Hello,

We furnish guest rooms in restored farmhouses and need a small painted wall cupboard in the old country manner: an arched top with a moulded cornice, and one door that locks. Guests will keep spoons, letters, a bottle and small valuables in it. We expect to take 60 a year.

It hangs on the wall and may be at most 900 mm high, 700 mm wide and 330 mm deep, with the door shut and the key in the lock. One fitter lifts it up alone, so keep it under 16 kg empty. Our fitters bring 5 mm wall screws with 15 mm washers.

Inside we want two levels, each good for 8 kg without sagging more than 1 mm. A bottle 180 mm tall and 80 mm across must stand on the lower one. Six wooden spoons should hang in view when the door is open. They hang 160 mm long, with bowls 40 mm wide, and their flat handles are 10 by 5 mm under a 16 mm knob. The door opening should be at least 300 mm wide and 350 mm high.

The door should open at least 150 degrees. People lean on open doors, so 100 N pressing down on its free edge must not bend anything for good. Locked, it should hold against a child's tug of 40 N and move no more than 1 mm. The key should need no more than 0.5 N m.

The rooms are heated and dry in winter and damp in summer. The door must not stick in any season, and it should keep dust out.

A small joinery will build the cupboards, with a local metal shop for the ironwork. There is no money for press tools at this number, and one joiner assembles each cupboard.

Kind regards

The designer's answer:

**What the loads come to**

I rate each level at 100 N, about a quarter over the 8 kg asked. The cupboard takes about 0.028 m³ of pine, which at 500 kg/m³ is 14 kg, or 137 N. Hung on two wall screws, each carries (137 + 200) / 2 = 170 N.

The hard case is the open door. Its free edge is 362 mm from the hinge pins, and the hinges are 264 mm apart. So 100 N on the edge pulls 100 × 362 / 264 = 137 N on each hinge, or about 150 N with the door's own weight.

The other enemy is moisture. Pine moves about 1.1% across its grain in a year and hardly at all along it.

**A narrow door in a wide front**

The case is 574 mm wide, 649 mm high at its sides and 250 mm deep. A door across the whole inside would show more, but its free edge would stand about 556 mm from the pins. At 100 N the same hinges would see 211 N each, and their necks would yield. I make the opening 340 × 398 mm, between stiles 117 mm wide. That also leaves flat wood for hinge leaves 80 mm long.

The front is a frame 20 mm thick. An arched head board and a bottom rail are tenoned into the stiles, with tenons 7 mm thick and 70 mm wide. Only the tenons are pegged and the wide shoulders stay dry, so the rails can move.

**A door that doesn't stick**

A plain slab is simplest. From the hinge screws to its far edge it would have 331 mm of cross grain, which swells 3.6 mm. The gap is 2 mm, so a slab made in winter jams in summer. In a framed door only about 95 mm of stile counts, which is 1.0 mm. On the way out the lock's inner edge swings 0.6 mm toward the frame, so 1.4 mm of gap is there to take it.

The panel floats in grooves with 2 mm of room at each side. A lip round the door overlaps the frame by 7 mm beyond the gap. It stops the door and covers the gap, so no stop strips are needed.

**Two levels and six spoons**

The shelf's underside is 205 mm above the floor and 181 mm above the opening's sill, so the bottle just passes in upright. Above the shelf, 181 mm remain below the spoon rail. Raising the shelf would take that height from the spoons.

The rail stands forward, just below the head of the opening. Its notches are 46 mm apart, with mouths 7 mm wide and round seats of 12 mm. A handle goes in edge on and is turned, and then can't slip out.

The shelf is 18 mm thick, 208 mm deep and spans 534 mm. With 100 N at its middle it sags 100 × 534³ / (48 × 10,000 × 101,000) = 0.3 mm, and perhaps twice that after years of load. A 12 mm shelf would start at 1.1 mm. Shelf, floor and top sit in housings 6 mm deep. Floor and top are also dowelled through the sides.

**Hanging it**

A cleat behind the back would take depth from the shelf, and screws inside the case would be hidden by what stands there. Instead the back rises behind the arch, with a 5.5 mm hole in each of its two boards, 23 mm above the sides. The holes are 280 mm apart. With the door laid right back and 100 N on its free edge, 547 mm from the centre line, the right-hand screw carries (337 + 100) / 2 + 100 × 547 / 280 = 414 N. A short driver has 218 mm between the back and the front frame. Twelve screws tie the back to floor, shelf and top, six in each board, so the right-hand ones then take about 414 / 6 = 69 N each. They stand near the middle of each board, so that its edges can move. A smaller hole low in the right board takes a third, thinner screw against lifting, which the fitters would have to add.

**Hinges that lift off**

Each hinge has two curled leaves, and a 6 mm pin brazed into the frame's leaf. The door stands on the lower eyes and lifts off when open. Shut, it can rise only 2 mm.

The frame leaf is 2.5 mm S235. At its 12 mm neck, 150 N gives 96 MPa in bending and 83 MPa in twist. If one eye also carries the whole 115 N of push and door weight, 4.4 mm in front of the neck, the twist grows to 106 MPa, and together that is about 207 of 235 MPa. The door leaf is 2 mm, so that its eye clears the stile, and S355.

**The lock is also the handle**

A separate knob would be one more thing on the door. The key has to be there anyway, and once turned it is caught behind the lock's cover, so it serves as the pull.

The key first lifts a sprung tumbler, then slides the bolt by 10 mm. The tumbler's lug drops into a notch at either end, so the bolt can't be pushed back. Two wards stop a key without the right cut. The bolt reaches 7 mm behind the stile. That needs no keeper plate, but the wood will wear there and add to the locked door's play. Whether a plate must be added after all is open until that wear is measured.

The bolt is 20 × 4 mm. At 40 N, with a lever of 12 mm, it sees 40 × 12 / 53 = 9 MPa. The lock is screwed to the stile only and bridges the edge of the floating panel.

**Making sixty a year**

Boards and mouldings are pine, sawn and mostly routed, with wide boards edge-glued. The pegs are sawn from beech rod. Inside corners keep the cutter's radius, and the rails' tenon shoulders have small reliefs. The front cornice is one blank routed face up, so its profile has no undercuts. Returns and base are straight mouldings, mitred.

The lock's and hinges' flat parts are laser-cut, and case, spring and hinge leaves are then folded or curled, which needs no press tool. Pins and posts are turned. The key is investment-cast, since its ring, stem and bit suit one small wax die.

I buy 8 × 30 mm beech dowels, 3 mm wood screws of 16 and 30 mm, brads, panel pins, two rivets and the tumbler's 3 × 6 mm pin.

**Putting it together**

1. Floor, shelf, spoon rail and top go into one side. The other side closes them, and the dowels are driven.
2. The back boards slide down their grooves and are screwed.
3. The front frame is pegged, then glued and dowelled to the case.
4. Base, cornice, keystone and returns follow. The returns are glued only at the front, because the sides move behind them.
5. The frame leaves, with their pins brazed in, are screwed on.
6. The lock is riveted together. The door is glued up round its panel and takes lock, keyhole plate and hinge leaves.
7. The door is dropped on its pins.

**Check against the brief**

- Size: met, at 787 mm high, 630 mm wide and 297 mm deep with the key in.
- Mass: met, about 14 kg.
- Levels: met, with 0.3 mm of sag at first and about 0.6 mm later.
- Bottle, spoons and opening: met, with 181 mm over the sill for the bottle, 181 mm under the rail for the spoons, and 340 × 398 mm.
- Wall screws: met for the two upper ones, with 5.5 mm holes. The buyer must still be asked for the third, thinner one.
- Swing: met, 180 degrees.
- 100 N on the open door: met by calculation. The margin is thin: the frame leaf's neck yields from about 110 N, so it is the first thing to go.
- Locked door: the bolt holds the 40 N tug, at 9 of 235 MPa, but the lock's riveted posts are its most loaded parts, and their stress has to be worked out before release. The 1 mm is to be tested: the bolt alone has 0.5 mm of play, and its tilt in the case and the hinges' play add to that at the door's corners.
- Key torque: to be tested; I estimate 0.13 N m dry.
- Sticking: met by calculation.
- Dust: to be tested. The lip stands 0.8 mm off the frame at the hinges.
- Press tools: met, none.
- One joiner: not shown yet; a trial assembly has to be done single-handed.

Some weak spots remain. The front stiles are quarter-sawn, but their own swelling, about 0.5 mm each, has no gap and strains the housings' glue. Either a sum shows that the glue can take it, or the stiles must get room to move. Four hinge screws stand only 5 mm from the door's rebate; if the wood splits there in a 100 N trial, their holes must move inward. Pegs and panel pins show on the door's outer face. The keystone needs two set-ups. Only hinge friction holds the unlocked door, and without its key it has no handle. I have yet to ask the buyer whether a catch and a knob are wanted.

design.py (build123d, millimetres) builds the pieces and their assembly, and ends with product, the parts list, where each made piece names the folder of its shop programs. Its other words: bodies: what moves as one, the first standing still; joins: how the copies of a body hold; joints: a tree, each at 0 in the pose drawn; after: joints that move first; lifts_off: kept on by its weight, or free to be pulled out; stops: copies that meet at the end of a range; followers: pushed along until they touch; order: each copy with the way it comes from, and how far; show: about six seconds of the product at work; stands: false if it is held, hung or bolted down; mounted: what a wall, door or bench holds; comes_out: pulls right out; pushed: stays until it is moved on; bends: pressed aside as the other moves; carries: the load of its use; yearly: how many are made in a year; spec: the ratings, loads, sizes and flows of such a product; turn: leaves its place by turning. Part 1 of 2:

FILE: design.py
"""Painted folk wall cupboard: pine case, arched cornice, lipped panel door and a warded tumbler lock.

Pieces of the front, the door and the lock are drawn with x across, y up and z toward the room.
"""
import math
from functools import cache

from build123d import *


# Case; sides, decks, shelf, back boards, head board and panel are edge-glued from strips, and each drawn as one board
WIDTH, HEIGHT = 574, 649  # over the sides
DEPTH = 250
BOARD, SHELF_T, BACK_T = 20, 18, 12
FIT = 0.2  # room for glue in housings, grooves and mortises
HOUSING, HOUSING_R, BACK_GROOVE, BACK_LAP = 6, 6, 10, 12  # the shelf's housing is stopped at the front
SWELL = 1.5  # room at each edge of each back board
BOTTOM_Z, SHELF_Z = 80, 305  # undersides
TOP_Z = 617
SHELF_Y = 30  # the shelf stands back from the lock
RACK_Y, RACK_Z, RACK_T, NOTCHES, NOTCH_PITCH, NOTCH_W = 70, 504, 12, 6, 46, 7  # the spoon rail stands forward, so that the spoons hang in view
RACK_W, NOTCH_L, NOTCH_SEAT = 50, 16, 12  # a spoon goes in edge on, and is turned in the round seat
BACK_RISE = 85  # the back rises behind the arch, so that the wall screws are driven home above the case
HANG_X, HANG_Z, HANG_D = 140, 672, 5.5  # for 5 mm wall screws with 15 mm washers, in the middle of each back board
STEADY_X, STEADY_Z, STEADY_D = 24, 214, 5  # takes a thinner third wall screw, against lifting
INNER = WIDTH / 2 - BOARD
SPAN = 2 * (INNER + HOUSING)
BACK_Y = DEPTH - BACK_T

# Front frame; the wide stiles are quarter-sawn, so that they move little between the rails and the sides
OPEN_W, OPEN_H, SILL = 340, 398, 124
STILE = (WIDTH - OPEN_W) / 2
LINTEL, MID = SILL + OPEN_H, SILL + OPEN_H / 2
TENON_T, TENON_L, FRAME_TENON, RELIEF_R = 7, 28, 70, 3.5
MORTISE_L, CHEEK = TENON_L + 1, (BOARD - TENON_T) / 2
FOOT_TENON_Y, HEAD_TENON_Y = 55, 85  # above each rail's lower edge, near the dowels of base and cornice
FRAME_TENON_YS = (FOOT_TENON_Y, LINTEL + HEAD_TENON_Y)
PEG_D, PEG_L, PEG_HOLE = 6, 17, 6.1  # blind: the frame's from behind, the door's from its outer face

# Cornice: an arch, and at each side a shoulder that sweeps down to the returns
ARCH_R, ARCH_Z, CUSP_X, CUSP_INNER_X = 270, 510, 198, 167
HUMP_X, HUMP_R, SWEEP_R, SLOPE = 209, 40, 50, 39
CUSP_R = 6  # in the notch between arch and shoulder
FASCIA, FILLET, COVE, BAND = (13, 28), (21, 25), (56, 14), (65, 11)  # each member's lower edge below the top, and its projection
COVE_R = 30
CUSP = Vector(CUSP_X, math.sqrt(ARCH_R**2 - CUSP_X**2))
CUSP_INNER = Vector(CUSP_INNER_X, math.sqrt((ARCH_R - BAND[0]) ** 2 - CUSP_INNER_X**2))
DOWN = (CUSP_INNER - CUSP).normalized()  # along the mitre between arch and shoulder

# Keystone
STONE_STEPS = [(277, 48, 40), (267, 44.5, 37), (254, 41.5, 34)]  # upper radius, half width and projection
STONE_NECK_R, STONE_WAIST, STONE_WAIST_Y, STONE_FACE = 245, 24, 214, 24
STONE_KNEE, STONE_FOOT, STONE_FOOT_OUT = (25, 203), (19, 192), 18
STONE_SIDE_R, STONE_COVE_R = 32, 35
STONE_PLAY = 0.6  # in its notch

# Base moulding
BASE_H, BASE_TOP, BASE_OGEE, BEAD_H, BEAD_OUT, BEAD_R = 54, 10, 23, 18, 26, 4

# Hinges: the door's leaf stands on the frame's, and lifts off the pin
HINGE_X, HINGE_PITCH = 185, 264
KNUCKLE = 12
HINGE_PIN, EYE_PLAY, BRAZE_PLAY, CURL = 6, 0.3, 0.1, 290
PIN_HEAD, PIN_HEAD_H, PIN_TIP, PIN_POINT = 9, 2, 2, 4  # the head sets the pin's height, and its point finds the door's eye
EYE_R = (HINGE_PIN + EYE_PLAY) / 2
FRAME_LEAF_T, DOOR_LEAF_T = 2.5, 2  # so the door's eye clears the stile
LEAF_L, LEAF_TIP, LEAF_SWEEP, LEAF_R = 80, 10, 90, 3  # laid right back, the door bears on the frame leaf's tip
LEAF_NECK, LEAF_H, LEAF_CROWN = 8, 36, (17, 29)  # the leaf is widest at its first screws
LEAF_SCREWS = [(22, 6.5), (22, 27), (44, 10)]
HINGE_Y = -FRAME_LEAF_T - EYE_R
HINGE_YS = (-HINGE_PITCH / 2, HINGE_PITCH / 2)
OPENED = 142

# Door
GAP, LIP, REBATE = 2, 9, 12
DOOR_W, DOOR_H = OPEN_W - 2 * GAP, OPEN_H - 2 * GAP
DOOR_STILE, DOOR_RAIL = 64, 66
LIP_R = 4
GROOVE, DOOR_TENON = 10, 40
PANEL_W, PANEL_H = DOOR_W - 2 * DOOR_STILE, DOOR_H - 2 * DOOR_RAIL
PANEL_T, PANEL_ROOM, PANEL_END_ROOM, FIELD_MARGIN = 12, 2, 0.5, 18  # fielded outside
TONGUE = TENON_T - FIT
DOOR_TENON_Y = GROOVE + DOOR_TENON / 2
DOOR_TENON_YS = (-PANEL_H / 2 - DOOR_TENON_Y, PANEL_H / 2 + DOOR_TENON_Y)
DOOR_IN = HINGE_Y - EYE_R + BOARD  # the shut door's inner face
LIP_GAP = REBATE - DOOR_IN  # at the hinges, so that the lip meets the frame on the lock's side first
SHUT = OPENED + math.degrees(LIP_GAP / (HINGE_X + DOOR_W / 2 + LIP))

# Lock: x from the forend, y from the bolt's middle, z from the inside of the case's plate
LOCK_L, LOCK_H, SHEET, BEND_R = 72, 62, 2, 2
FOREND_H, LOCK_X, LOCK_Y = 68, -DOOR_W / 2 + 0.5, 5
WINDOW_H, WINDOW_IN, WINDOW_DEEP = 21.2, 5, 5  # for the bolt, through the forend's bend
LOCK_SCREWS = [(x, y) for x in (10, 28) for y in (-22, 22)]
SPARE_HOLES, SPARE_D = [(67, -22), (67, 22)], 3  # left empty over the floating panel
THROW, BOLT_H, BOLT_T, BOLT_R = 10, 20, 4, 1.5
BOLT_L, BOLT_HEAD_L, TAIL_H, PLAY, SLOT_PLAY = 72, 16, 14, 0.1, 0.4
DOOR_PLAY, NOSE_LEAD, NOSE_ANGLE = 0.4, 1, 20  # the bolt's bevel draws the door to within DOOR_PLAY of the frame
LOCK_DEEP = BOARD - REBATE + DOOR_PLAY + BOLT_T + PLAY
NOSE_IN, FLARE = 0.5, 1.5  # the withdrawn bolt lies behind the forend; the talon's mouth leads the key in
POSTS, POST_D, POST_L, SPIGOT = (18, 60), 5, 7.8, 3  # the posts guide and stop the bolt, and the first is the tumbler's pivot
POST_HEAD, POST_HEAD_H, POST_HOLE, POST_SINK = 4.6, 1.2, 3.1, 4.7
KEY_X, KEY_Y, BIT_R, BIT_T, BIT_L = 44, -15.5, 12, 3.5, 7.2
KEY_PIN, KEY_PIN_L, KEY_PIN_TIP, KEY_PIN_POINT = 4, 12, 1.5, 2  # its point stands beyond the cover and leads the key in
WARD_D, WARD_L, WARD_R, WARD_SINK = 3, 2, 6.5, 3.4  # a ward on each side stops a key that lacks its cut before it moves the bolt
WARDS = [(KEY_X + x, KEY_Y) for x in (-WARD_R, WARD_R)]
LUG_D, LUG_L, LUG_Y, LUG_NOTCH = 3, 6, 6.3, 4  # the tumbler's lug holds the bolt at both ends of its throw
TUMBLER_T, TUMBLER_BOSS, TUMBLER_END, TUMBLER_TOP, LIFT, HEEL_R = 3, 6, 56.5, 10, 7.5, 4  # LIFT in degrees
HORNS, HORN_R = (30, -45), 2  # ends of the tumbler's hollow, in degrees; short on the pivot's side, where a dry bit would wedge
SPRING_X, SPRING_Z, SPRING_T, SPRING_W, SPRING_FOOT = 55, 6.5, 0.5, 8, 17
SPRING_R, SPRING_ANGLE, SPRING_LEG, SPRING_REACH, SPRING_FREE = 2, 30, 33, 30, 4  # bent SPRING_FREE degrees further than it sits
RIVETS, RIVET_D, RIVET_HOLE = (6, 13), 2, 2.1
COVER_R, COVER_W, COVER_DROP = 9, 22, 27
STEM_D, STEM_L, PIPE_D, PIPE_L, WARD_CUT = 6.5, 46, 4.3, 13, (4.2, 2.6)
BOW_R, BOW_D, COLLAR_Z, COLLAR_D = 11, 5, 40, 9
KEYHOLE_D, KEYHOLE_W, WOOD_KEYHOLE = 7.2, 4.4, (8, 6)
PLATE_W, PLATE_H, PLATE_Y, PLATE_SCREW, PLATE_R = 36, 84, -4, 24, 5  # keyhole plate
PRESS = 0.03  # the lug's hole is reamed this much under it
TUMBLER_Z = BOLT_T + 2 * PLAY
BELLY = -TAIL_H / 2 - KEY_Y  # the talon's corners above the key's axis
TALON = 2 * math.sqrt(BIT_R**2 - BELLY**2) - THROW + PLAY / 2
KEY_OVER = 180 - math.degrees(math.acos((BELLY - FLARE - BIT_T / 2) / (BIT_R - BIT_T / 2)))  # then the bit meets the bolt's edge
WALL_Y = LOCK_H / 2 - SHEET

# Fastenings
SCREW_D, PILOT, CLEAR, SINK, SHORT_SCREW, LONG_SCREW = 3, 2, 3.2, 6, 16, 30
DOWEL_D, DOWEL_L, DOWEL_HOLE, DOWEL_IN_FRAME = 8, 30, 8.1, 12
FACE_BORE, MATE_BORE = DOWEL_IN_FRAME + 1, DOWEL_L - DOWEL_IN_FRAME + 1
SIDE_DOWELS = (160, 370, 570)
DECK_DOWELS = (39, 179)  # through the sides into both decks, from their front edge
BASE_DOWELS = [(x, 15) for x in (-230, -90, 90, 230)]
ARCH_DOWEL_ANGLE, CORNICE_DOWEL_IN = 25, 13
BRAD, PANEL_PIN = (1.6, 30, 2.4), (1, 15, 1.5)  # wire, length and head of the lost-head nails
PANEL_PILOT, PANEL_PIN_YS = 0.8, (-(PANEL_H + GROOVE) / 2, (PANEL_H + GROOVE) / 2)
BACK_SCREW_XS = (HANG_X - 25, HANG_X + 25)  # near each board's middle, so that its edges can move
BACK_SCREWS = [(x, z) for x in BACK_SCREW_XS for z in (BOTTOM_Z + BOARD / 2, SHELF_Z + SHELF_T / 2, TOP_Z + BOARD / 2)]
BRAD_YS, BRAD_ZS, BRAD_OUT = (70, 200), (40, HEIGHT - 50), 13  # punched in where the returns are thin
BRAD_PILOT = 1.3


def block(x, y, z, mode=Mode.ADD):
    """A box between two x, two y and two z."""
    with Locations(tuple(sum(v) / 2 for v in (x, y, z))):
        Box(*(abs(b - a) for a, b in (x, y, z)), mode=mode)


def bore(d, depth, points, way):
    """Flat-bottomed holes from these points, along a direction."""
    with Locations(*[Plane(p, z_dir=way) for p in points]):
        Cylinder(d / 2, depth, align=(Align.CENTER, Align.CENTER, Align.MIN), mode=Mode.SUBTRACT)


def countersink(d, sink, depth, points, way):
    """Countersunk holes from these points, along a direction."""
    with Locations(*[Plane(p, z_dir=-Vector(way)) for p in points]):
        CounterSinkHole(d / 2, sink / 2, depth, counter_sink_angle=90)


def turned(*profile):
    """A solid of revolution, from radii and heights."""
    with BuildPart() as part:
        with BuildSketch(Plane.XZ):
            Polygon((0, profile[0][1]), *profile, (0, profile[-1][1]), align=None)
        revolve(axis=Axis.Z)
    return part.part


def both(size):
    return -size / 2, size / 2


def keyhole(d, w, reach):
    """A round hole with a slot below it."""
    with BuildSketch() as hole:
        Circle(d / 2)
        with Locations((0, -reach / 2)):
            SlotOverall(reach, w, rotation=90)
    return hole.sketch


# ---------------------------------------------------------------- case
def make_side(hand):
    """hand: 1 right, -1 left. The origin is the lower front corner of the inner face."""
    deep, stop = BACK_Y - BOARD, SHELF_Y - BOARD - HOUSING_R
    with BuildPart() as side:
        block((0, hand * BOARD), (0, DEPTH - BOARD), (0, HEIGHT))
        with BuildSketch(Plane.YZ):
            with Locations((stop, SHELF_Z)):
                housing = Rectangle(deep - stop, SHELF_T + FIT, align=Align.MIN)
            fillet(housing.vertices().group_by(Axis.X)[0], HOUSING_R)
            with Locations((0, BOTTOM_Z), (0, TOP_Z)):
                Rectangle(deep, BOARD + FIT, align=Align.MIN)
            with Locations((RACK_Y - BOARD + RACK_W / 2, RACK_Z + (RACK_T + FIT) / 2)):
                SlotCenterToCenter(RACK_W, RACK_T + FIT)
        extrude(amount=hand * HOUSING, mode=Mode.SUBTRACT)
        block((0, hand * BACK_GROOVE), (deep, deep + BACK_T / 2 + 2 * FIT), (0, HEIGHT), Mode.SUBTRACT)
        bore(DOWEL_HOLE, BOARD, [(0, y, z + BOARD / 2) for y in DECK_DOWELS for z in (BOTTOM_Z, TOP_Z)], (hand, 0, 0))
        bore(DOWEL_HOLE, MATE_BORE, [(hand * BOARD / 2, 0, z) for z in SIDE_DOWELS], (0, 1, 0))
        bore(BRAD_PILOT, BRAD[1] - BRAD_OUT - 2, [(hand * BOARD, y - BOARD, z) for y in BRAD_YS for z in BRAD_ZS], (-hand, 0, 0))
    return side.part


def housed_board(deep, thick):
    with BuildPart() as board:
        block(both(SPAN), (0, deep), (0, thick))
        bore(PILOT, LONG_SCREW - BACK_T + 1, [(hand * x, deep, thick / 2) for hand in (-1, 1) for x in BACK_SCREW_XS], (0, -1, 0))
    return board.part


def make_deck():
    """Top and bottom."""
    with BuildPart() as deck:
        add(housed_board(BACK_Y - BOARD, BOARD))
        for hand in (-1, 1):
            bore(DOWEL_HOLE, DOWEL_L - BOARD + HOUSING + 1, [(hand * SPAN / 2, y, BOARD / 2) for y in DECK_DOWELS], (-hand, 0, 0))
    return deck.part


def make_shelf():
    return housed_board(BACK_Y - SHELF_Y, SHELF_T)


def make_spoon_rail():
    with BuildPart() as rail:
        with BuildSketch():
            Rectangle(SPAN, RACK_W, align=(Align.CENTER, Align.MIN))
            with GridLocations(NOTCH_PITCH, 0, NOTCHES, 1):
                Rectangle(NOTCH_W, 2 * NOTCH_L, mode=Mode.SUBTRACT)
                with Locations((0, NOTCH_L)):
                    Circle(NOTCH_SEAT / 2, mode=Mode.SUBTRACT)
        extrude(amount=RACK_T)
    return rail.part


def make_back(hand):
    """A tongue on the outer edge runs in the side's groove. At the seam the right board laps behind the left one."""
    outer, half = INNER + BACK_GROOVE - SWELL, BACK_T / 2
    with BuildPart() as back:
        block((hand * SWELL - BACK_LAP, hand * (INNER - SWELL)), (0, HEIGHT + BACK_RISE), (0, half))
        block((hand * SWELL, hand * outer), (0, HEIGHT + BACK_RISE), (half, BACK_T))
        with BuildSketch():
            with BuildLine():
                Polyline((-outer, HEIGHT), (-outer, 0), (outer, 0), (outer, HEIGHT))
                SagittaArc((-outer, HEIGHT), (outer, HEIGHT), BACK_RISE)
            make_face()
        extrude(amount=BACK_T, dir=(0, 0, 1), mode=Mode.INTERSECT)
        bore(HANG_D, BACK_T, [(hand * HANG_X, HANG_Z)], (0, 0, 1))
        if hand > 0:
            bore(STEADY_D, BACK_T, [(STEADY_X, STEADY_Z)], (0, 0, 1))
        countersink(CLEAR, SINK, BACK_T, [(hand * x, y) for x, y in BACK_SCREWS], (0, 0, 1))
    return back.part


# ---------------------------------------------------------------- cornice, keystone and base
@cache
def shoulder():
    """The right shoulder's upper edge, from the cusp outward; the origin is the arch's centre."""
    sin, cos = math.sin(math.radians(SLOPE)), math.cos(math.radians(SLOPE))
    centre = Vector(HUMP_X, CUSP.Y - math.sqrt(HUMP_R**2 - (HUMP_X - CUSP_X) ** 2))
    brow, level = centre + Vector(sin, cos) * HUMP_R, HEIGHT - ARCH_Z
    foot = brow + Vector(cos, -sin) * ((brow.Y - level - SWEEP_R * (1 - cos)) / sin)
    flat = Vector(foot.X + SWEEP_R * sin, level)
    with BuildLine() as edge:
        RadiusArc(CUSP, brow, HUMP_R)
        Line(brow, foot)
        RadiusArc(foot, flat, -SWEEP_R)
        Line(flat, (WIDTH / 2 + BAND[0], level))
    return edge.edges().sort_by(Axis.X)


@cache
def crest():
    """The front's outline, about the arch's centre."""
    end = shoulder()[-1] @ 1
    with BuildSketch() as outline:
        with BuildLine():
            RadiusArc((0, ARCH_R), CUSP, ARCH_R)
            add(shoulder())
            Polyline(end, (end.X, -ARCH_Z), (0, -ARCH_Z), (0, ARCH_R))
        make_face()
        fillet(outline.vertices().sort_by_distance(CUSP)[0], CUSP_R)
        mirror(about=Plane.YZ)
    return outline.sketch


def cove_run(radius, rise):
    return math.sqrt(rise * (2 * radius - rise))


def cornice_section(play=0):
    """Height below the top, and projection. play eases the cove and the steps for the keystone's notch."""
    fascia, fillet_, cove, band = (-d - play for d, _ in (FASCIA, FILLET, COVE, BAND))
    hollow = (fillet_ - cove_run(COVE_R, FILLET[1] - COVE[1]), COVE[1])
    with BuildSketch() as section:
        with BuildLine():
            Polyline(hollow, (cove, COVE[1]), (cove, BAND[1]), (band, BAND[1]), (band, 0), (play / 3, 0), (play / 3, FASCIA[1]),
                     (fascia, FASCIA[1]), (fascia, FILLET[1]), (fillet_, FILLET[1]))
            RadiusArc((fillet_, FILLET[1]), hollow, COVE_R)
        make_face()
    return section.sketch


def base_section():
    """Height and projection: an ogee over a bead."""
    turn = ((BEAD_H + BASE_H) / 2, (BASE_OGEE + BASE_TOP) / 2)
    with BuildSketch() as section:
        with BuildLine():
            Polyline((BASE_H, BASE_TOP), (BASE_H, 0), (0, 0), (0, BEAD_OUT), (BEAD_H, BEAD_OUT), (BEAD_H, BASE_OGEE))
            swell = TangentArc((BEAD_H, BASE_OGEE), turn, tangent=(1, 0))
            TangentArc(turn, (BASE_H, BASE_TOP), tangent=swell % 1)
        make_face()
        fillet(section.vertices().sort_by_distance((0, BEAD_OUT))[0], BEAD_R)
    return section.sketch


def stone_section():
    """Radius and projection of the keystone's face: three steps, a cove and a bevelled foot."""
    radii, out = [r for r, _, _ in STONE_STEPS] + [STONE_NECK_R], STONE_STEPS[-1][2]
    steps = [(radii[k + end], step[2]) for k, step in enumerate(STONE_STEPS) for end in (0, 1)]
    hollow = (STONE_NECK_R - cove_run(STONE_COVE_R, out - STONE_FACE), STONE_FACE)
    with BuildSketch() as section:
        with BuildLine():
            Polyline(hollow, (STONE_KNEE[1], STONE_FACE), (STONE_FOOT[1] - 1, STONE_FOOT_OUT), (STONE_FOOT[1] - 1, 0), (radii[0], 0), *steps)
            RadiusArc(steps[-1], hollow, STONE_COVE_R)
        make_face()
    return section.sketch


def mitre(x, hand):
    """The plane that mitres a moulding round the corner at x; what is kept lies below it."""
    return Plane((x, 0, 0), z_dir=(hand, 0, -1))


def cornice_dowels():
    """Right half: one in the head board, one in the stile."""
    on_arch = Vector(0, ARCH_R - CORNICE_DOWEL_IN).rotate(Axis.Z, -ARCH_DOWEL_ANGLE)
    return on_arch, shoulder()[1] @ 0.5 + DOWN * CORNICE_DOWEL_IN


def make_cornice():
    """The origin is the arch's centre, on the back."""
    with BuildPart() as cornice:
        with BuildSketch(Plane.YZ):
            with Locations((ARCH_R, 0)):
                add(cornice_section())
        revolve(axis=-Axis.Z, revolution_arc=60)
        joint = Plane(CUSP, z_dir=(-DOWN.Y, DOWN.X, 0))
        split(bisect_by=joint, keep=Keep.BOTTOM)
        section = cornice.faces().filter_by(joint)[0]
        for edge in shoulder():  # the section slides along the shoulder without turning
            stations = 5 if edge.geom_type == GeomType.CIRCLE else 1
            loft([Pos(edge @ (k / stations) - CUSP) * section for k in range(stations + 1)])
        fillet(cornice.edges().filter_by(Axis.Z).sort_by_distance(CUSP + (0, 0, FASCIA[1] / 2))[0], CUSP_R)
        split(bisect_by=mitre(WIDTH / 2, 1), keep=Keep.BOTTOM)
        bore(DOWEL_HOLE, MATE_BORE, cornice_dowels(), (0, 0, 1))
        mirror(about=Plane.YZ)
    return cornice.part


def keystone_section():
    with BuildSketch() as section:
        add(stone_section())
        with Locations((ARCH_R, 0)):
            add(cornice_section(STONE_PLAY), mode=Mode.SUBTRACT)
    return section.sketch


def make_keystone():
    """Notched over the cornice's crown; the origin is the arch's centre."""
    radii = [r for r, _, _ in STONE_STEPS] + [STONE_NECK_R]
    edge = [(w, math.sqrt(radii[k + end] ** 2 - w**2)) for k, (_, w, _) in enumerate(STONE_STEPS) for end in (0, 1)]
    with BuildPart() as stone:
        with BuildSketch(Plane.YZ):
            add(keystone_section())
        revolve(axis=-Axis.Z, revolution_arc=15)
        with BuildSketch():
            with BuildLine():
                Polyline((STONE_WAIST, STONE_WAIST_Y), STONE_KNEE, STONE_FOOT, (0, STONE_FOOT[1]), (0, radii[0] + 1), (edge[0][0], radii[0] + 1), edge[1])
                for k in (1, 2):
                    RadiusArc(edge[2 * k - 1], edge[2 * k], -radii[k])
                    Line(edge[2 * k], edge[2 * k + 1])
                RadiusArc(edge[-1], (STONE_WAIST, STONE_WAIST_Y), -STONE_SIDE_R)
            make_face()
        extrude(amount=STONE_STEPS[0][2], dir=(0, 0, 1), mode=Mode.INTERSECT)
        mirror(about=Plane.YZ)
    return stone.part


def side_moulding(section, hand, brad_y):
    """Runs back from a mitre at the origin."""
    with BuildPart() as moulding:
        with BuildSketch(Plane.YZ.offset(hand * DEPTH)):
            add(section)
        extrude(amount=DEPTH + BAND[0], dir=(-hand, 0, 0))
        split(bisect_by=mitre(0, -hand), keep=Keep.BOTTOM)
        bore(BRAD_PILOT, FASCIA[1], [(hand * x, brad_y) for x in BRAD_YS], (0, 0, 1))
    return moulding.part


def make_cornice_return(hand):
    return side_moulding(cornice_section(), hand, BRAD_ZS[1] - HEIGHT)


def make_base_return(hand):
    return side_moulding(base_section(), hand, BRAD_ZS[0])


def make_base_front():
    with BuildPart() as base:
        with BuildSketch(Plane.YZ):
            add(base_section())
        extrude(amount=WIDTH, both=True)
        for hand in (-1, 1):
            split(bisect_by=mitre(hand * WIDTH / 2, hand), keep=Keep.BOTTOM)
        bore(DOWEL_HOLE, MATE_BORE, BASE_DOWELS, (0, 0, 1))
    return base.part

# ---------------------------------------------------------------- front frame and door
def pegs(x, y, width):
    """Two pegs through the tenon whose root is at x, y."""
    return [(x + math.copysign(TENON_L / 2, x), y + k * width / 4) for k in (-1, 1)]


def tenons(length, y, width, relieved=(-1, 1)):
    """Outline of the tenons at both ends of a rail; the reliefs let the cutter square the shoulders."""
    with BuildSketch() as outline:
        with Locations((0, y)):
            with GridLocations(length + TENON_L, 0, 2, 1):
                Rectangle(TENON_L, width)
        with Locations(*[(hand * (length / 2 + RELIEF_R), y + k * width / 2) for hand in (-1, 1) for k in relieved]):
            SlotOverall(2 * RELIEF_R + 1, 2 * RELIEF_R, rotation=90, mode=Mode.SUBTRACT)
    return outline.sketch


def mortises(ys, width):
    """Outline of round-ended mortises in a stile's edge."""
    with BuildSketch() as outline:
        with Locations(*[(y, BOARD / 2) for y in ys]):
            SlotCenterToCenter(width, TENON_T + FIT)
    return outline.sketch


def make_stile(hand):
    """The origin is the foot of the inner edge, on the back."""
    x0, dowel = hand * OPEN_W / 2, cornice_dowels()[1]
    with BuildPart() as stile:
        with BuildSketch():
            with Locations((-x0, ARCH_Z)):
                add(crest())
            with Locations((hand * STILE / 2, ARCH_Z)):
                Rectangle(STILE, 2 * ARCH_Z, mode=Mode.INTERSECT)
        extrude(amount=BOARD, dir=(0, 0, 1))
        with BuildSketch(Plane.YZ):
            add(mortises(FRAME_TENON_YS, FRAME_TENON))
        extrude(amount=MORTISE_L, dir=(hand, 0, 0), mode=Mode.SUBTRACT)
        bore(PEG_HOLE, PEG_L, [(x - x0, y) for at in FRAME_TENON_YS for x, y in pegs(x0, at, FRAME_TENON)], (0, 0, 1))
        bore(DOWEL_HOLE, FACE_BORE, [(hand * (STILE - BOARD / 2), y) for y in SIDE_DOWELS], (0, 0, 1))
        front = [(x, y) for x, y in BASE_DOWELS if hand * x > OPEN_W / 2] + [(hand * dowel.X, ARCH_Z + dowel.Y)]
        bore(DOWEL_HOLE, FACE_BORE, [(x - x0, y, BOARD) for x, y in front], (0, 0, -1))
        if hand > 0:
            bore(PILOT, SHORT_SCREW - 1, [(HINGE_X + x - x0, MID + at - y, BOARD) for at in HINGE_YS for x, y in LEAF_SCREWS], (0, 0, -1))
    return stile.part


def frame_rail(outline, tenon_y, dowels):
    """Alike on both faces, so that it fits either way round."""
    with BuildPart() as rail:
        extrude(outline, amount=BOARD, dir=(0, 0, 1))
        with BuildSketch(Plane.XY.offset(CHEEK)):
            add(tenons(OPEN_W, tenon_y, FRAME_TENON))
        extrude(amount=TENON_T)
        bore(PEG_HOLE, BOARD, [p for x in both(OPEN_W) for p in pegs(x, tenon_y, FRAME_TENON)], (0, 0, 1))
        bore(DOWEL_HOLE, BOARD, dowels, (0, 0, 1))
    return rail.part


def make_head_board():
    dowel, rise = cornice_dowels()[0], ARCH_Z - LINTEL
    with BuildSketch() as outline:
        with Locations((0, rise)):
            Circle(ARCH_R)
        Rectangle(OPEN_W, ARCH_R, align=(Align.CENTER, Align.MIN), mode=Mode.INTERSECT)
    return frame_rail(outline.sketch, HEAD_TENON_Y, [(hand * dowel.X, dowel.Y + rise) for hand in (-1, 1)])


def make_bottom_rail():
    with BuildSketch() as outline:
        Rectangle(OPEN_W, SILL, align=(Align.CENTER, Align.MIN))
    return frame_rail(outline.sketch, FOOT_TENON_Y, [(x, y) for x, y in BASE_DOWELS if abs(x) < OPEN_W / 2])


def make_door_stile(hand):
    """hand: 1 carries the hinges, -1 the lock. The origin is the middle of the panel's edge, on the inner face."""
    x0 = hand * PANEL_W / 2
    with BuildPart() as stile:
        block((0, hand * (DOOR_STILE + LIP)), both(DOOR_H + 2 * LIP), (REBATE, BOARD))
        fillet(stile.edges().group_by(Axis.Z)[-1].filter_by(lambda e: abs(e.center().X) > 1), LIP_R)
        block((0, hand * DOOR_STILE), both(DOOR_H), (0, REBATE))
        block((0, hand * GROOVE), DOOR_TENON_YS, (CHEEK - FIT / 2, BOARD - CHEEK + FIT / 2), Mode.SUBTRACT)
        with BuildSketch(Plane.YZ):
            add(mortises(DOOR_TENON_YS, DOOR_TENON))
        extrude(amount=MORTISE_L, dir=(hand, 0, 0), mode=Mode.SUBTRACT)
        bore(PEG_HOLE, PEG_L, [(x - x0, y, BOARD) for at in DOOR_TENON_YS for x, y in pegs(x0, at, DOOR_TENON)], (0, 0, -1))
        if hand > 0:
            bore(PILOT, SHORT_SCREW - 1, [(HINGE_X - x - x0, at + y, BOARD) for at in HINGE_YS for x, y in LEAF_SCREWS], (0, 0, -1))
        else:
            with BuildSketch():
                with Locations((LOCK_X + KEY_X - x0, LOCK_Y + KEY_Y)):
                    add(keyhole(*WOOD_KEYHOLE, BIT_R + 2))
            extrude(amount=BOARD, mode=Mode.SUBTRACT)
            bore(PILOT, LONG_SCREW - LOCK_DEEP - SHEET + 0.5, [(LOCK_X + x - x0, LOCK_Y + y) for x, y in LOCK_SCREWS], (0, 0, 1))
            bore(PILOT, SHORT_SCREW - 1, [(LOCK_X + KEY_X - x0, LOCK_Y + KEY_Y + PLATE_Y + y, BOARD) for y in both(2 * PLATE_SCREW)], (0, 0, -1))
    return stile.part


def make_door_rail():
    with BuildPart() as rail:
        block(both(PANEL_W), (0, DOOR_RAIL + LIP), (REBATE, BOARD))
        fillet(rail.edges().group_by(Axis.Z)[-1].sort_by(Axis.Y)[-1], LIP_R)
        block(both(PANEL_W), (0, DOOR_RAIL), (0, REBATE))
        block(both(PANEL_W), (0, GROOVE), (CHEEK - FIT / 2, BOARD - CHEEK + FIT / 2), Mode.SUBTRACT)
        with BuildSketch(Plane.XY.offset(CHEEK)):
            add(tenons(PANEL_W, DOOR_TENON_Y, DOOR_TENON, relieved=[1]))
        extrude(amount=TENON_T)
        bore(PEG_HOLE, BOARD, [p for x in both(PANEL_W) for p in pegs(x, DOOR_TENON_Y, DOOR_TENON)], (0, 0, 1))
    return rail.part


def make_door_panel():
    """Floats in the grooves, with room to swell across its grain; a pin in the middle of each rail keeps it centred."""
    with BuildPart() as panel:
        block(both(PANEL_W + 2 * (GROOVE - PANEL_ROOM)), both(PANEL_H + 2 * (GROOVE - PANEL_END_ROOM)), (0, TONGUE))
        with BuildSketch(Plane.XY.offset(TONGUE)):
            Rectangle(PANEL_W - 2 * FIELD_MARGIN, PANEL_H - 2 * FIELD_MARGIN)
        extrude(amount=PANEL_T - TONGUE, taper=45)
        bore(PANEL_PILOT, TONGUE, [(0, y) for y in PANEL_PIN_YS], (0, 0, 1))
    return panel.part


def make_peg():
    with BuildPart() as peg:
        Cylinder(PEG_D / 2, PEG_L, align=(Align.CENTER, Align.CENTER, Align.MIN))
    return peg.part


# ---------------------------------------------------------------- hinges
def leaf_wing(up):
    """Half a spear, from the pin's axis outward."""
    crown, tip = [(x, up * LEAF_H) for x in LEAF_CROWN], (LEAF_L, up * LEAF_TIP)
    with BuildSketch() as wing:
        with BuildLine():
            Polyline(tip, (LEAF_L, 0), (0, 0), (0, up * KNUCKLE), (LEAF_NECK, up * KNUCKLE), *crown)
            RadiusArc(crown[1], tip, -up * LEAF_SWEEP)
        make_face()
        fillet(wing.vertices().filter_by(lambda v: v.X > 1), LEAF_R)
    return wing.sketch


def hinge_leaf(t, up):
    """The pin runs along y; up: 1 for the leaf above the joint, -1 for that below."""
    with BuildPart() as leaf:
        with BuildSketch(Plane.YZ):
            with Locations((up * KNUCKLE / 2, -EYE_R - t / 2)):
                Rectangle(KNUCKLE, t)
        revolve(axis=Axis.Y, revolution_arc=CURL)
        with BuildSketch(Plane.XY.offset(-EYE_R)):
            add(leaf_wing(up))
        extrude(amount=t, dir=(0, 0, -1))
        countersink(CLEAR, SINK, t, [(x, up * y, -EYE_R - t * (up > 0)) for x, y in LEAF_SCREWS], (0, 0, up))
    return leaf.part


def make_frame_leaf():
    return hinge_leaf(FRAME_LEAF_T, -1)


def make_door_leaf():
    return hinge_leaf(DOOR_LEAF_T, 1)


def hinge_pin_profile():
    """From the head up: a seat that fills the frame leaf's eye, the journal for the door's, and the point."""
    seat, joint, top = EYE_R - BRAZE_PLAY / 2, PIN_HEAD_H + KNUCKLE - 0.5, PIN_HEAD_H + 2 * KNUCKLE
    return [(PIN_HEAD / 2, 0), (PIN_HEAD / 2, PIN_HEAD_H), (seat, PIN_HEAD_H), (seat, joint - 0.5), (HINGE_PIN / 2, joint), (HINGE_PIN / 2, top), (PIN_TIP / 2, top + PIN_POINT)]


def make_hinge_pin():
    return turned(*hinge_pin_profile())


# ---------------------------------------------------------------- lock
def make_lock_case():
    """A plate with two walls and a forend bent toward the door; these bear on the stile, close beside the screws."""
    corner = BEND_R + SHEET
    with BuildPart() as case:
        with BuildSketch(Plane.YZ.offset(corner)):
            with Locations((0, LOCK_DEEP)):
                RectangleRounded(LOCK_H, 2 * (LOCK_DEEP + SHEET), corner)
                RectangleRounded(2 * WALL_Y, 2 * LOCK_DEEP, BEND_R, mode=Mode.SUBTRACT)
                Rectangle(LOCK_H, LOCK_H, align=(Align.CENTER, Align.MIN), mode=Mode.SUBTRACT)
        extrude(amount=LOCK_L - corner)
        with BuildSketch(Plane.XZ):
            with Locations((corner, BEND_R)):
                Circle(corner)
                Circle(BEND_R, mode=Mode.SUBTRACT)
                Rectangle(corner, corner, align=Align.MAX, mode=Mode.INTERSECT)
        extrude(amount=LOCK_H / 2 - corner, both=True)
        block((0, SHEET), both(FOREND_H), (BEND_R, LOCK_DEEP))
        block((0, WINDOW_IN), both(WINDOW_H), (-SHEET, WINDOW_DEEP), Mode.SUBTRACT)
        countersink(CLEAR, SINK, SHEET, [(x, y, -SHEET) for x, y in LOCK_SCREWS], (0, 0, 1))
        countersink(POST_HOLE, POST_SINK, SHEET, [(x, 0, -SHEET) for x in POSTS] + [(KEY_X, KEY_Y, -SHEET)], (0, 0, 1))
        countersink(RIVET_HOLE, WARD_SINK, SHEET, [(x, y, -SHEET) for x, y in WARDS], (0, 0, 1))
        bore(SPARE_D, SHEET, SPARE_HOLES, (0, 0, -1))
        bore(RIVET_HOLE, SHEET, [(SPRING_X + x, WALL_Y, SPRING_Z) for x in RIVETS], (0, 1, 0))
    return case.part


def make_bolt():
    """Withdrawn, it has the case's origin. It runs on both posts; the key works in the talon below, the lug in the notches above."""
    talon = [(TALON / 2 + FLARE, BELLY - FLARE), (TALON / 2, BELLY), (TALON / 2, BIT_R + 0.5)]
    with BuildPart() as bolt:
        with BuildSketch() as outline:
            with Locations((NOSE_IN, 0)):
                Rectangle(BOLT_HEAD_L, BOLT_H, align=(Align.MIN, Align.CENTER))
            fillet(outline.vertices(), BOLT_R)
            with Locations((BOLT_L, TAIL_H / 2)):
                Rectangle(BOLT_L - BOLT_HEAD_L / 2, TAIL_H + FLARE, align=Align.MAX)
            with Locations((POSTS[0] + THROW / 2, 0)):
                SlotCenterToCenter(THROW, POST_D + SLOT_PLAY, mode=Mode.SUBTRACT)
            with Locations((BOLT_L, 0)):  # the tail is forked
                SlotCenterToCenter(2 * (BOLT_L - POSTS[1]), POST_D + SLOT_PLAY, mode=Mode.SUBTRACT)
            with Locations((KEY_X + THROW / 2, KEY_Y)):
                Polygon(*talon, *[(-x, y) for x, y in talon[::-1]], align=None, mode=Mode.SUBTRACT)
            with Locations(*[(KEY_X + x, LUG_Y - LUG_D / 2) for x in (0, THROW)]):
                Rectangle(LUG_NOTCH, TAIL_H, align=(Align.CENTER, Align.MIN), mode=Mode.SUBTRACT)
        extrude(amount=BOLT_T)
        split(bisect_by=Plane((NOSE_IN, 0, BOLT_T - NOSE_LEAD)).rotated((0, -NOSE_ANGLE, 0)), keep=Keep.BOTTOM)
    return bolt.part


def spring_leg():
    """Where the spring's free leg starts, on the side that presses; x runs along the leg."""
    return Pos(0, -SPRING_T - SPRING_R) * Rot(0, 0, SPRING_ANGLE) * Pos(0, SPRING_R) * Rot(0, 0, 180)


def make_tumbler():
    """The origin is its pivot. Its hollow is concentric with the key when lifted, so it stays up while the bolt moves."""
    key, end = Vector(KEY_X - POSTS[0], KEY_Y), TUMBLER_END - POSTS[0]
    heel = (Pos(SPRING_X - POSTS[0], WALL_Y) * spring_leg() * Pos(SPRING_REACH, HEEL_R)).position
    near, far = ((Rot(0, 0, -LIFT) * Pos(key) * Rot(0, 0, angle) * Pos(0, BIT_R)).position for angle in HORNS)
    with BuildPart() as tumbler:
        with BuildSketch() as outline:
            with BuildLine():
                Polyline(far, (end, far.Y), (end, TUMBLER_TOP), (heel.X, TUMBLER_TOP), (0, TUMBLER_BOSS), (0, -TUMBLER_BOSS), near)
                RadiusArc(near, far, BIT_R)
            make_face()
            fillet(outline.vertices().sort_by_distance((end, TUMBLER_TOP))[0], HEEL_R)
            fillet([outline.vertices().sort_by_distance(horn)[0] for horn in (near, far)], HORN_R)
            Circle(TUMBLER_BOSS)
            with Locations(heel):
                Circle(HEEL_R)
        extrude(amount=TUMBLER_T, dir=(0, 0, 1))
        bore(POST_D + PLAY, TUMBLER_T, [(0, 0)], (0, 0, 1))
        bore(LUG_D - PRESS, TUMBLER_T, [(key.X, LUG_Y)], (0, 0, 1))
    return tumbler.part


def make_lock_spring():
    """A leaf riveted under the case's upper wall; the origin is the start of its bend."""
    with BuildPart() as spring:
        with BuildSketch():
            Rectangle(SPRING_FOOT, SPRING_T, align=(Align.MIN, Align.MAX))
        extrude(amount=SPRING_W / 2, both=True)
        revolve(spring.faces().sort_by(Axis.X)[0], Axis((0, -SPRING_T - SPRING_R, 0), (0, 0, 1)), SPRING_ANGLE)
        with Locations(spring_leg()):
            Box(SPRING_LEG, SPRING_T, SPRING_W, align=(Align.MIN, Align.MAX, Align.CENTER))
        bore(RIVET_HOLE, SPRING_T, [(x, 0, 0) for x in RIVETS], (0, -1, 0))
    return spring.part


def stud(spigot, sink, *body):
    """Stands on its shoulder, with its spigot riveted flush into the case's plate."""
    return turned((sink / 2, -SHEET), (spigot / 2, (sink - spigot) / 2 - SHEET), (spigot / 2, 0), *body)


def make_lock_post():
    """Riveted over the cover too."""
    top = POST_L + SHEET
    return stud(SPIGOT, POST_SINK, (POST_D / 2, 0), (POST_D / 2, POST_L), (SPIGOT / 2, POST_L), (SPIGOT / 2, top), (POST_HEAD / 2, top), (POST_HEAD / 2, top + POST_HEAD_H))


def make_key_pin():
    return stud(SPIGOT, POST_SINK, (KEY_PIN / 2, 0), (KEY_PIN / 2, KEY_PIN_L - KEY_PIN_POINT), (KEY_PIN_TIP / 2, KEY_PIN_L))


def make_ward():
    return stud(RIVET_D, WARD_SINK, (WARD_D / 2, 0), (WARD_D / 2, WARD_L))


def make_lock_cover():
    """Keeps bolt and tumbler in, and the key too once it is turned."""
    with BuildPart() as cover:
        with BuildSketch() as outline:
            with Locations((sum(POSTS) / 2, 0)):
                SlotCenterToCenter(POSTS[1] - POSTS[0], 2 * COVER_R)
            with Locations((KEY_X, -COVER_DROP / 2)):
                RectangleRounded(COVER_W, COVER_DROP, 2)
            with Locations((KEY_X, KEY_Y)):
                add(keyhole(KEYHOLE_D, KEYHOLE_W, COVER_DROP), mode=Mode.SUBTRACT)
            with Locations(*[(x, 0) for x in POSTS]):
                Circle(POST_HOLE / 2, mode=Mode.SUBTRACT)
        extrude(amount=SHEET)
    return cover.part


def make_keyhole_plate():
    with BuildPart() as plate:
        with BuildSketch() as outline:
            with Locations((0, PLATE_Y)):
                Polygon((PLATE_W / 2, 0), (0, PLATE_H / 2), (-PLATE_W / 2, 0), (0, -PLATE_H / 2), align=None)
            fillet(outline.vertices(), PLATE_R)
            add(keyhole(KEYHOLE_D, KEYHOLE_W, BIT_R + 1), mode=Mode.SUBTRACT)
        extrude(amount=SHEET)
        countersink(CLEAR, SINK, SHEET, [(0, PLATE_Y + y, SHEET) for y in both(2 * PLATE_SCREW)], (0, 0, -1))
    return plate.part


def make_key(drilled=True):
    """A pipe key; the origin is the pipe's mouth, and the bit hangs down."""
    with BuildPart() as key:
        with BuildSketch():
            with Locations((0, -BIT_R / 2)):
                SlotOverall(BIT_R, BIT_T, rotation=90)
        extrude(amount=BIT_L)
        block(both(BIT_T), (-WARD_R - WARD_CUT[0] / 2, -WARD_R + WARD_CUT[0] / 2), (0, WARD_CUT[1]), Mode.SUBTRACT)
        Cylinder(STEM_D / 2, STEM_L, align=(Align.CENTER, Align.CENTER, Align.MIN))
        with Locations((0, 0, COLLAR_Z)):
            Sphere(COLLAR_D / 2)
        with Locations((0, 0, STEM_L + BOW_R)):
            Torus(BOW_R, BOW_D / 2, rotation=(0, 90, 0))
        if drilled:
            bore(PIPE_D, PIPE_L, [(0, 0)], (0, 0, 1))
    return key.part


# ---------------------------------------------------------------- bought parts
def make_screw(length):
    return turned((0.1, -length), (SCREW_D / 2, 1.2 * SCREW_D - length), (SCREW_D / 2, (SCREW_D - SINK) / 2), (SINK / 2, 0))


def make_pin(d, length):
    return turned((0.4 * d, 0), (d / 2, d / 10), (d / 2, length - d / 10), (0.4 * d, length))


def make_dowel():
    with BuildPart() as dowel:
        Cylinder(DOWEL_D / 2, DOWEL_L)
        chamfer(dowel.edges().filter_by(GeomType.CIRCLE), 1)
    return dowel.part


def make_brad(d, length, head):
    return turned((d / 20, -length), (d / 2, 1.6 * d - length), (d / 2, -1.1 * d), (head / 2, -d / 2), (head / 2, 0))


def make_rivet():
    grip, r = SHEET + SPRING_T, RIVET_D / 2
    return turned((r, -grip - 1.2), (1.75 * r, -grip), (r, -grip), (r, 0), (1.75 * r, 0), (r, 1.2))


# ---------------------------------------------------------------- places
UPRIGHT, FLIP = Rot(90, 0, 0), Rot(180, 0, 0)
FRAME = Pos(0, BOARD, 0) * UPRIGHT  # the front frame's back
FACE = Pos(0, 0, ARCH_Z) * UPRIGHT  # the arch's centre on its face
HINGE = Pos(HINGE_X, HINGE_Y, MID)
SWING = HINGE * Rot(0, 0, OPENED) * HINGE.inverse()
DOOR = SWING * Pos(0, DOOR_IN, MID) * UPRIGHT
LOCK = DOOR * Pos(LOCK_X, LOCK_Y, -LOCK_DEEP)
KEY = LOCK * Pos(KEY_X, KEY_Y, 0)
PLATE = KEY * Pos(0, 0, LOCK_DEEP + BOARD)
SPRING = LOCK * Pos(SPRING_X, WALL_Y, SPRING_Z)
FRAME_LEAVES = [HINGE * UPRIGHT * Pos(0, y, 0) for y in HINGE_YS]
DOOR_LEAVES = [SWING * at * Rot(0, 180, 0) for at in FRAME_LEAVES]
FLANK = {hand: Pos(hand * WIDTH / 2, 0, 0) * Rot(0, 0, hand * 90) * UPRIGHT for hand in (-1, 1)}
CORNICE_DOWELS = [(hand * p.X, ARCH_Z + p.Y) for hand in (-1, 1) for p in cornice_dowels()]
FRAME_PEGS = [p for x in both(OPEN_W) for y in FRAME_TENON_YS for p in pegs(x, y, FRAME_TENON)]
DOOR_PEGS = [p for x in both(PANEL_W) for y in DOOR_TENON_YS for p in pegs(x, y, DOOR_TENON)]

if __name__ == "__main__":
    deck, door_rail, peg, post, ward = make_deck(), make_door_rail(), make_peg(), make_lock_post(), make_ward()
    frame_leaf, door_leaf, hinge_pin = make_frame_leaf(), make_door_leaf(), make_hinge_pin()
    dowel, brad, panel_pin, rivet = make_dowel(), make_brad(*BRAD), make_brad(*PANEL_PIN), make_rivet()
    screw, long_screw = make_screw(SHORT_SCREW), make_screw(LONG_SCREW)
    assembly = Compound(children=[
        Pos(-INNER, BOARD, 0) * make_side(-1),  # Side left-1
        Pos(INNER, BOARD, 0) * make_side(1),  # Side right-1
        *[Pos(0, BOARD, z) * deck for z in (BOTTOM_Z, TOP_Z)],  # Deck

        Pos(0, SHELF_Y, SHELF_Z) * make_shelf(),  # Shelf-1
        Pos(0, RACK_Y, RACK_Z) * make_spoon_rail(),  # Spoon rail-1
        Pos(0, DEPTH, 0) * UPRIGHT * make_back(-1),  # Back left-1
        Pos(0, DEPTH, 0) * UPRIGHT * make_back(1),  # Back right-1
        FRAME * Pos(-OPEN_W / 2, 0) * make_stile(-1),  # Stile left-1
        FRAME * Pos(OPEN_W / 2, 0) * make_stile(1),  # Stile right-1
        FRAME * Pos(0, LINTEL) * make_head_board(),  # Head board-1
        FRAME * make_bottom_rail(),  # Bottom rail-1
        FACE * make_cornice(),  # Cornice-1
        FACE * make_keystone(),  # Keystone-1
        FLANK[-1] * Pos(0, HEIGHT) * make_cornice_return(-1),  # Cornice return left-1
        FLANK[1] * Pos(0, HEIGHT) * make_cornice_return(1),  # Cornice return right-1
        UPRIGHT * make_base_front(),  # Base front-1
        FLANK[-1] * make_base_return(-1),  # Base return left-1
        FLANK[1] * make_base_return(1),  # Base return right-1
        DOOR * Pos(PANEL_W / 2, 0) * make_door_stile(1),  # Door hinge stile-1
        DOOR * Pos(-PANEL_W / 2, 0) * make_door_stile(-1),  # Door lock stile-1
        *[DOOR * Rot(0, 0, turn) * Pos(0, PANEL_H / 2) * door_rail for turn in (180, 0)],  # Door rail
        DOOR * Pos(0, 0, CHEEK + FIT / 2) * make_door_panel(),  # Door panel-1
        *[FRAME * Pos(p) * peg for p in FRAME_PEGS],  # Peg
        *[DOOR * Pos(*p, BOARD - PEG_L) * peg for p in DOOR_PEGS],  # Peg
        *[at * frame_leaf for at in FRAME_LEAVES],  # Hinge frame leaf
        *[at * door_leaf for at in DOOR_LEAVES],  # Hinge door leaf
        *[HINGE * Pos(0, 0, y - KNUCKLE - PIN_HEAD_H) * hinge_pin for y in HINGE_YS],  # Hinge pin
        LOCK * make_lock_case(),  # Lock case-1
        LOCK * Pos(-THROW, 0, PLAY) * make_bolt(),  # Bolt-1
        LOCK * Pos(POSTS[0], 0, TUMBLER_Z) * make_tumbler(),  # Tumbler-1
        LOCK * Pos(KEY_X, LUG_Y, TUMBLER_Z + TUMBLER_T - LUG_L) * make_pin(LUG_D, LUG_L),  # Tumbler lug-1
        SPRING * make_lock_spring(),  # Lock spring-1
        *[SPRING * Pos(x, SHEET, 0) * Rot(-90, 0, 0) * rivet for x in RIVETS],  # Spring rivet
        *[LOCK * Pos(x, 0) * post for x in POSTS],  # Lock post
        LOCK * Pos(0, 0, POST_L) * make_lock_cover(),  # Lock cover-1
        KEY * make_key_pin(),  # Key pin-1
        *[LOCK * Pos(p) * ward for p in WARDS],  # Ward
        PLATE * make_keyhole_plate(),  # Keyhole plate-1
        KEY * Pos(0, 0, PLAY) * make_key(),  # Key-1
        *[FRAME * Pos(x, y, DOWEL_IN_FRAME - DOWEL_L / 2) * dowel for x in both(WIDTH - BOARD) for y in SIDE_DOWELS],  # Dowel
        *[FRAME * Pos(x, y, BOARD - DOWEL_IN_FRAME + DOWEL_L / 2) * dowel for x, y in BASE_DOWELS + CORNICE_DOWELS],  # Dowel
        *[Pos(x, BOARD + y, z + BOARD / 2) * Rot(0, 90, 0) * dowel for x in both(WIDTH - DOWEL_L) for z in (BOTTOM_Z, TOP_Z) for y in DECK_DOWELS],  # Dowel
        *[FLANK[hand] * Pos(hand * y, z, BRAD_OUT) * brad for hand in (-1, 1) for z in BRAD_ZS for y in BRAD_YS],  # Brad
        *[DOOR * Pos(0, y, BOARD - 1) * panel_pin for y in PANEL_PIN_YS],  # Panel pin
        *[at * Pos(x, -y, -EYE_R) * screw for at in FRAME_LEAVES for x, y in LEAF_SCREWS],  # Screw
        *[at * Pos(x, y, -EYE_R - DOOR_LEAF_T) * FLIP * screw for at in DOOR_LEAVES for x, y in LEAF_SCREWS],  # Screw
        *[PLATE * Pos(0, PLATE_Y + y, SHEET) * screw for y in both(2 * PLATE_SCREW)],  # Screw
        *[LOCK * Pos(x, y, -SHEET) * FLIP * long_screw for x, y in LOCK_SCREWS],  # Long screw
        *[Pos(hand * x, DEPTH, z) * Rot(-90, 0, 0) * long_screw for hand in (-1, 1) for x, z in BACK_SCREWS],  # Long screw
    ])


def copies(name, first, last):
    return [f"{name}-{k}" for k in range(first, last + 1)]


def made(material, finish, *names, **more):
    return {name: {"folder": name.lower().replace(" ", "_"), "material": material, "finish": finish, **more} for name in names}


def on_door(*way):
    return list((Location((0, 0, 0), DOOR.orientation) * Pos(way)).position)


def put(names, way, travel):
    return {"put": [names] if isinstance(names, str) else names, "from": list(way), "travel": travel}


GREEN, OCHRE, IRON = "#5c5d2e paint", "#7a6c2c paint", "#5d5235 steel"  # the iron is blackened and oiled
AMBER, HONEY, BROWN = "#ad741c varnish", "#8e6a28 varnish", "#634017 varnish"  # stained pine
OUT, IN, TO_HINGE, TO_LOCK = on_door(0, 0, 1), on_door(0, 0, -1), on_door(1, 0, 0), on_door(-1, 0, 0)
LEFT, RIGHT, FRONT, REAR, UP, BELOW = (-1, 0, 0), (1, 0, 0), (0, -1, 0), (0, 1, 0), (0, 0, 1), (0, 0, -1)
SIDES, STILES = ["Side left-1", "Side right-1"], ["Stile left-1", "Stile right-1"]
DOOR_STILES, DOOR_RAILS = ["Door lock stile-1", "Door hinge stile-1"], copies("Door rail", 1, 2)
BOARDS = ["Deck-1", "Deck-2", "Shelf-1", "Spoon rail-1"]
LOCK_POSTS, SPRING_RIVETS, STUDS = copies("Lock post", 1, 2), copies("Spring rivet", 1, 2), ["Key pin-1", *copies("Ward", 1, 2)]
DOWELLED = ([(SIDES[k], STILES[k]) for k in (0, 1) for _ in SIDE_DOWELS]
            + [("Base front-1", n) for n in (STILES[0], "Bottom rail-1", "Bottom rail-1", STILES[1])]
            + [("Cornice-1", n) for n in ("Head board-1", STILES[0], "Head board-1", STILES[1])]
            + [(side, deck) for side in SIDES for deck in BOARDS[:2] for _ in DECK_DOWELS])

product = {
    "name": "Painted folk wall cupboard",
    "yearly": 60,
    "pieces": {
        **made("pine", GREEN, "Side left", "Side right", "Stile left", "Stile right", "Head board", "Bottom rail"),
        **made("pine", GREEN, "Cornice", "Cornice return left", "Cornice return right", "Base front", "Base return left", "Base return right"),
        **made("pine", OCHRE, "Keystone"),
        **made("pine", BROWN, "Deck", "Back left", "Back right"),
        **made("pine", AMBER, "Spoon rail", "Door hinge stile", "Door lock stile", "Door rail"),
        **made("pine", HONEY, "Shelf", "Door panel"),
        **made("beech", "beech", "Peg"),
        **made("steel DC01", IRON, "Lock case", "Lock cover", "Keyhole plate"),
        **made("mild steel S235", IRON, "Hinge frame leaf", "Hinge pin", "Bolt", "Tumbler"),
        **made("structural steel S355", IRON, "Hinge door leaf"),
        **made("cast steel", IRON, "Key"),
        **made("spring steel", IRON, "Lock spring", flexible=True),
        **made("mild steel S235", IRON, "Lock post", "Key pin", "Ward", set=True),
        "Tumbler lug": {"bought": "ISO2338 3x6"},
        "Spring rivet": {"bought": "RIVET 2x2.5", "finish": IRON},
        "Screw": {"bought": "WOOD 3x16", "finish": IRON},
        "Long screw": {"bought": "WOOD 3x30", "finish": IRON},
        "Dowel": {"bought": "wood dowel 8 x 30, beech, plain", "material": "beech", "finish": "beech", "grams": 1.05},
        "Brad": {"bought": "nail 1.6 x 30, lost head 2.4, steel", "material": "mild steel wire", "finish": "bright steel", "grams": 0.47},
        "Panel pin": {"bought": "nail 1 x 15, lost head 1.5, steel", "material": "mild steel wire", "finish": "bright steel", "grams": 0.09},
    },
    "bodies": {
        "case": ["Side left-1"],
        "door": [*DOOR_STILES, *DOOR_RAILS, "Door panel-1", *copies("Panel pin", 1, 2), *copies("Peg", 9, 16), *copies("Hinge door leaf", 1, 2), *copies("Screw", 7, 14), "Keyhole plate-1",
                 "Lock case-1", "Lock spring-1", *SPRING_RIVETS, *LOCK_POSTS, *STUDS, "Lock cover-1", *copies("Long screw", 1, 4)],
        "key": ["Key-1"], "bolt": ["Bolt-1"], "tumbler": ["Tumbler-1", "Tumbler lug-1"],
    },
    "joins": [
        *[[board, side, "glue"] for board in BOARDS for side in SIDES],
        *[[side, stile, "glue"] for side, stile in zip(SIDES, STILES)],
        *[[f"Peg-{k + 1}", ("Bottom rail-1", "Head board-1")[k // 2 % 2], "glue"] for k in range(8)],
        *[[f"Dowel-{k + 1}", piece, "glue"] for k, pair in enumerate(DOWELLED) for piece in pair],
        ["Cornice-1", "Head board-1", "glue"], ["Keystone-1", "Cornice-1", "glue"], ["Base front-1", "Bottom rail-1", "glue"],
        # the returns are glued at the front only, and pinned behind so that the sides can move
        *[[f"{kind} return {hand}-1", piece, "glue"] for kind, front in (("Cornice", "Cornice-1"), ("Base", "Base front-1"))
          for hand, stile in zip(("left", "right"), STILES) for piece in (front, stile)],
        *[[rail, stile, "glue"] for rail in DOOR_RAILS for stile in DOOR_STILES],
        *[[f"Peg-{k + 1}", (STILES + DOOR_STILES)[k // 4], "glue"] for k in range(16)],
        *[[f"Hinge pin-{k}", f"Hinge frame leaf-{k}", "solder"] for k in (1, 2)],  # silver-brazed by torch, fed at the head
        *[[post, plate, "stake"] for post in LOCK_POSTS for plate in ("Lock case-1", "Lock cover-1")],
        *[[name, "Lock case-1", "stake"] for name in STUDS], ["Tumbler lug-1", "Tumbler-1", "press"],
    ],
    "joints": [
        {"name": "door", "type": "hinge", "on": "case", "moves": "door", "at": list(HINGE.position), "axis": UP,
         "range": [-SHUT, 180 - OPENED], "after": {"key.turn": -360}, "lifts_off": True},
        {"name": "key", "type": "turn-slide", "on": "door", "moves": "key", "at": list(KEY.position), "axis": OUT,
         "range": {"slide": [0, LOCK_DEEP + BOARD + 5], "turn": [-360 - KEY_OVER, KEY_OVER]}, "comes_out": True},
        {"name": "bolt", "type": "slide", "on": "door", "moves": "bolt", "at": list(LOCK.position), "axis": TO_HINGE, "range": [0, THROW]},
        # the tumbler has no upper stop: its range ends just above the key's lift
        {"name": "tumbler", "type": "hinge", "on": "door", "moves": "tumbler", "at": list((LOCK * Pos(POSTS[0], 0)).position), "axis": OUT, "range": [0, LIFT + 0.5]},
    ],
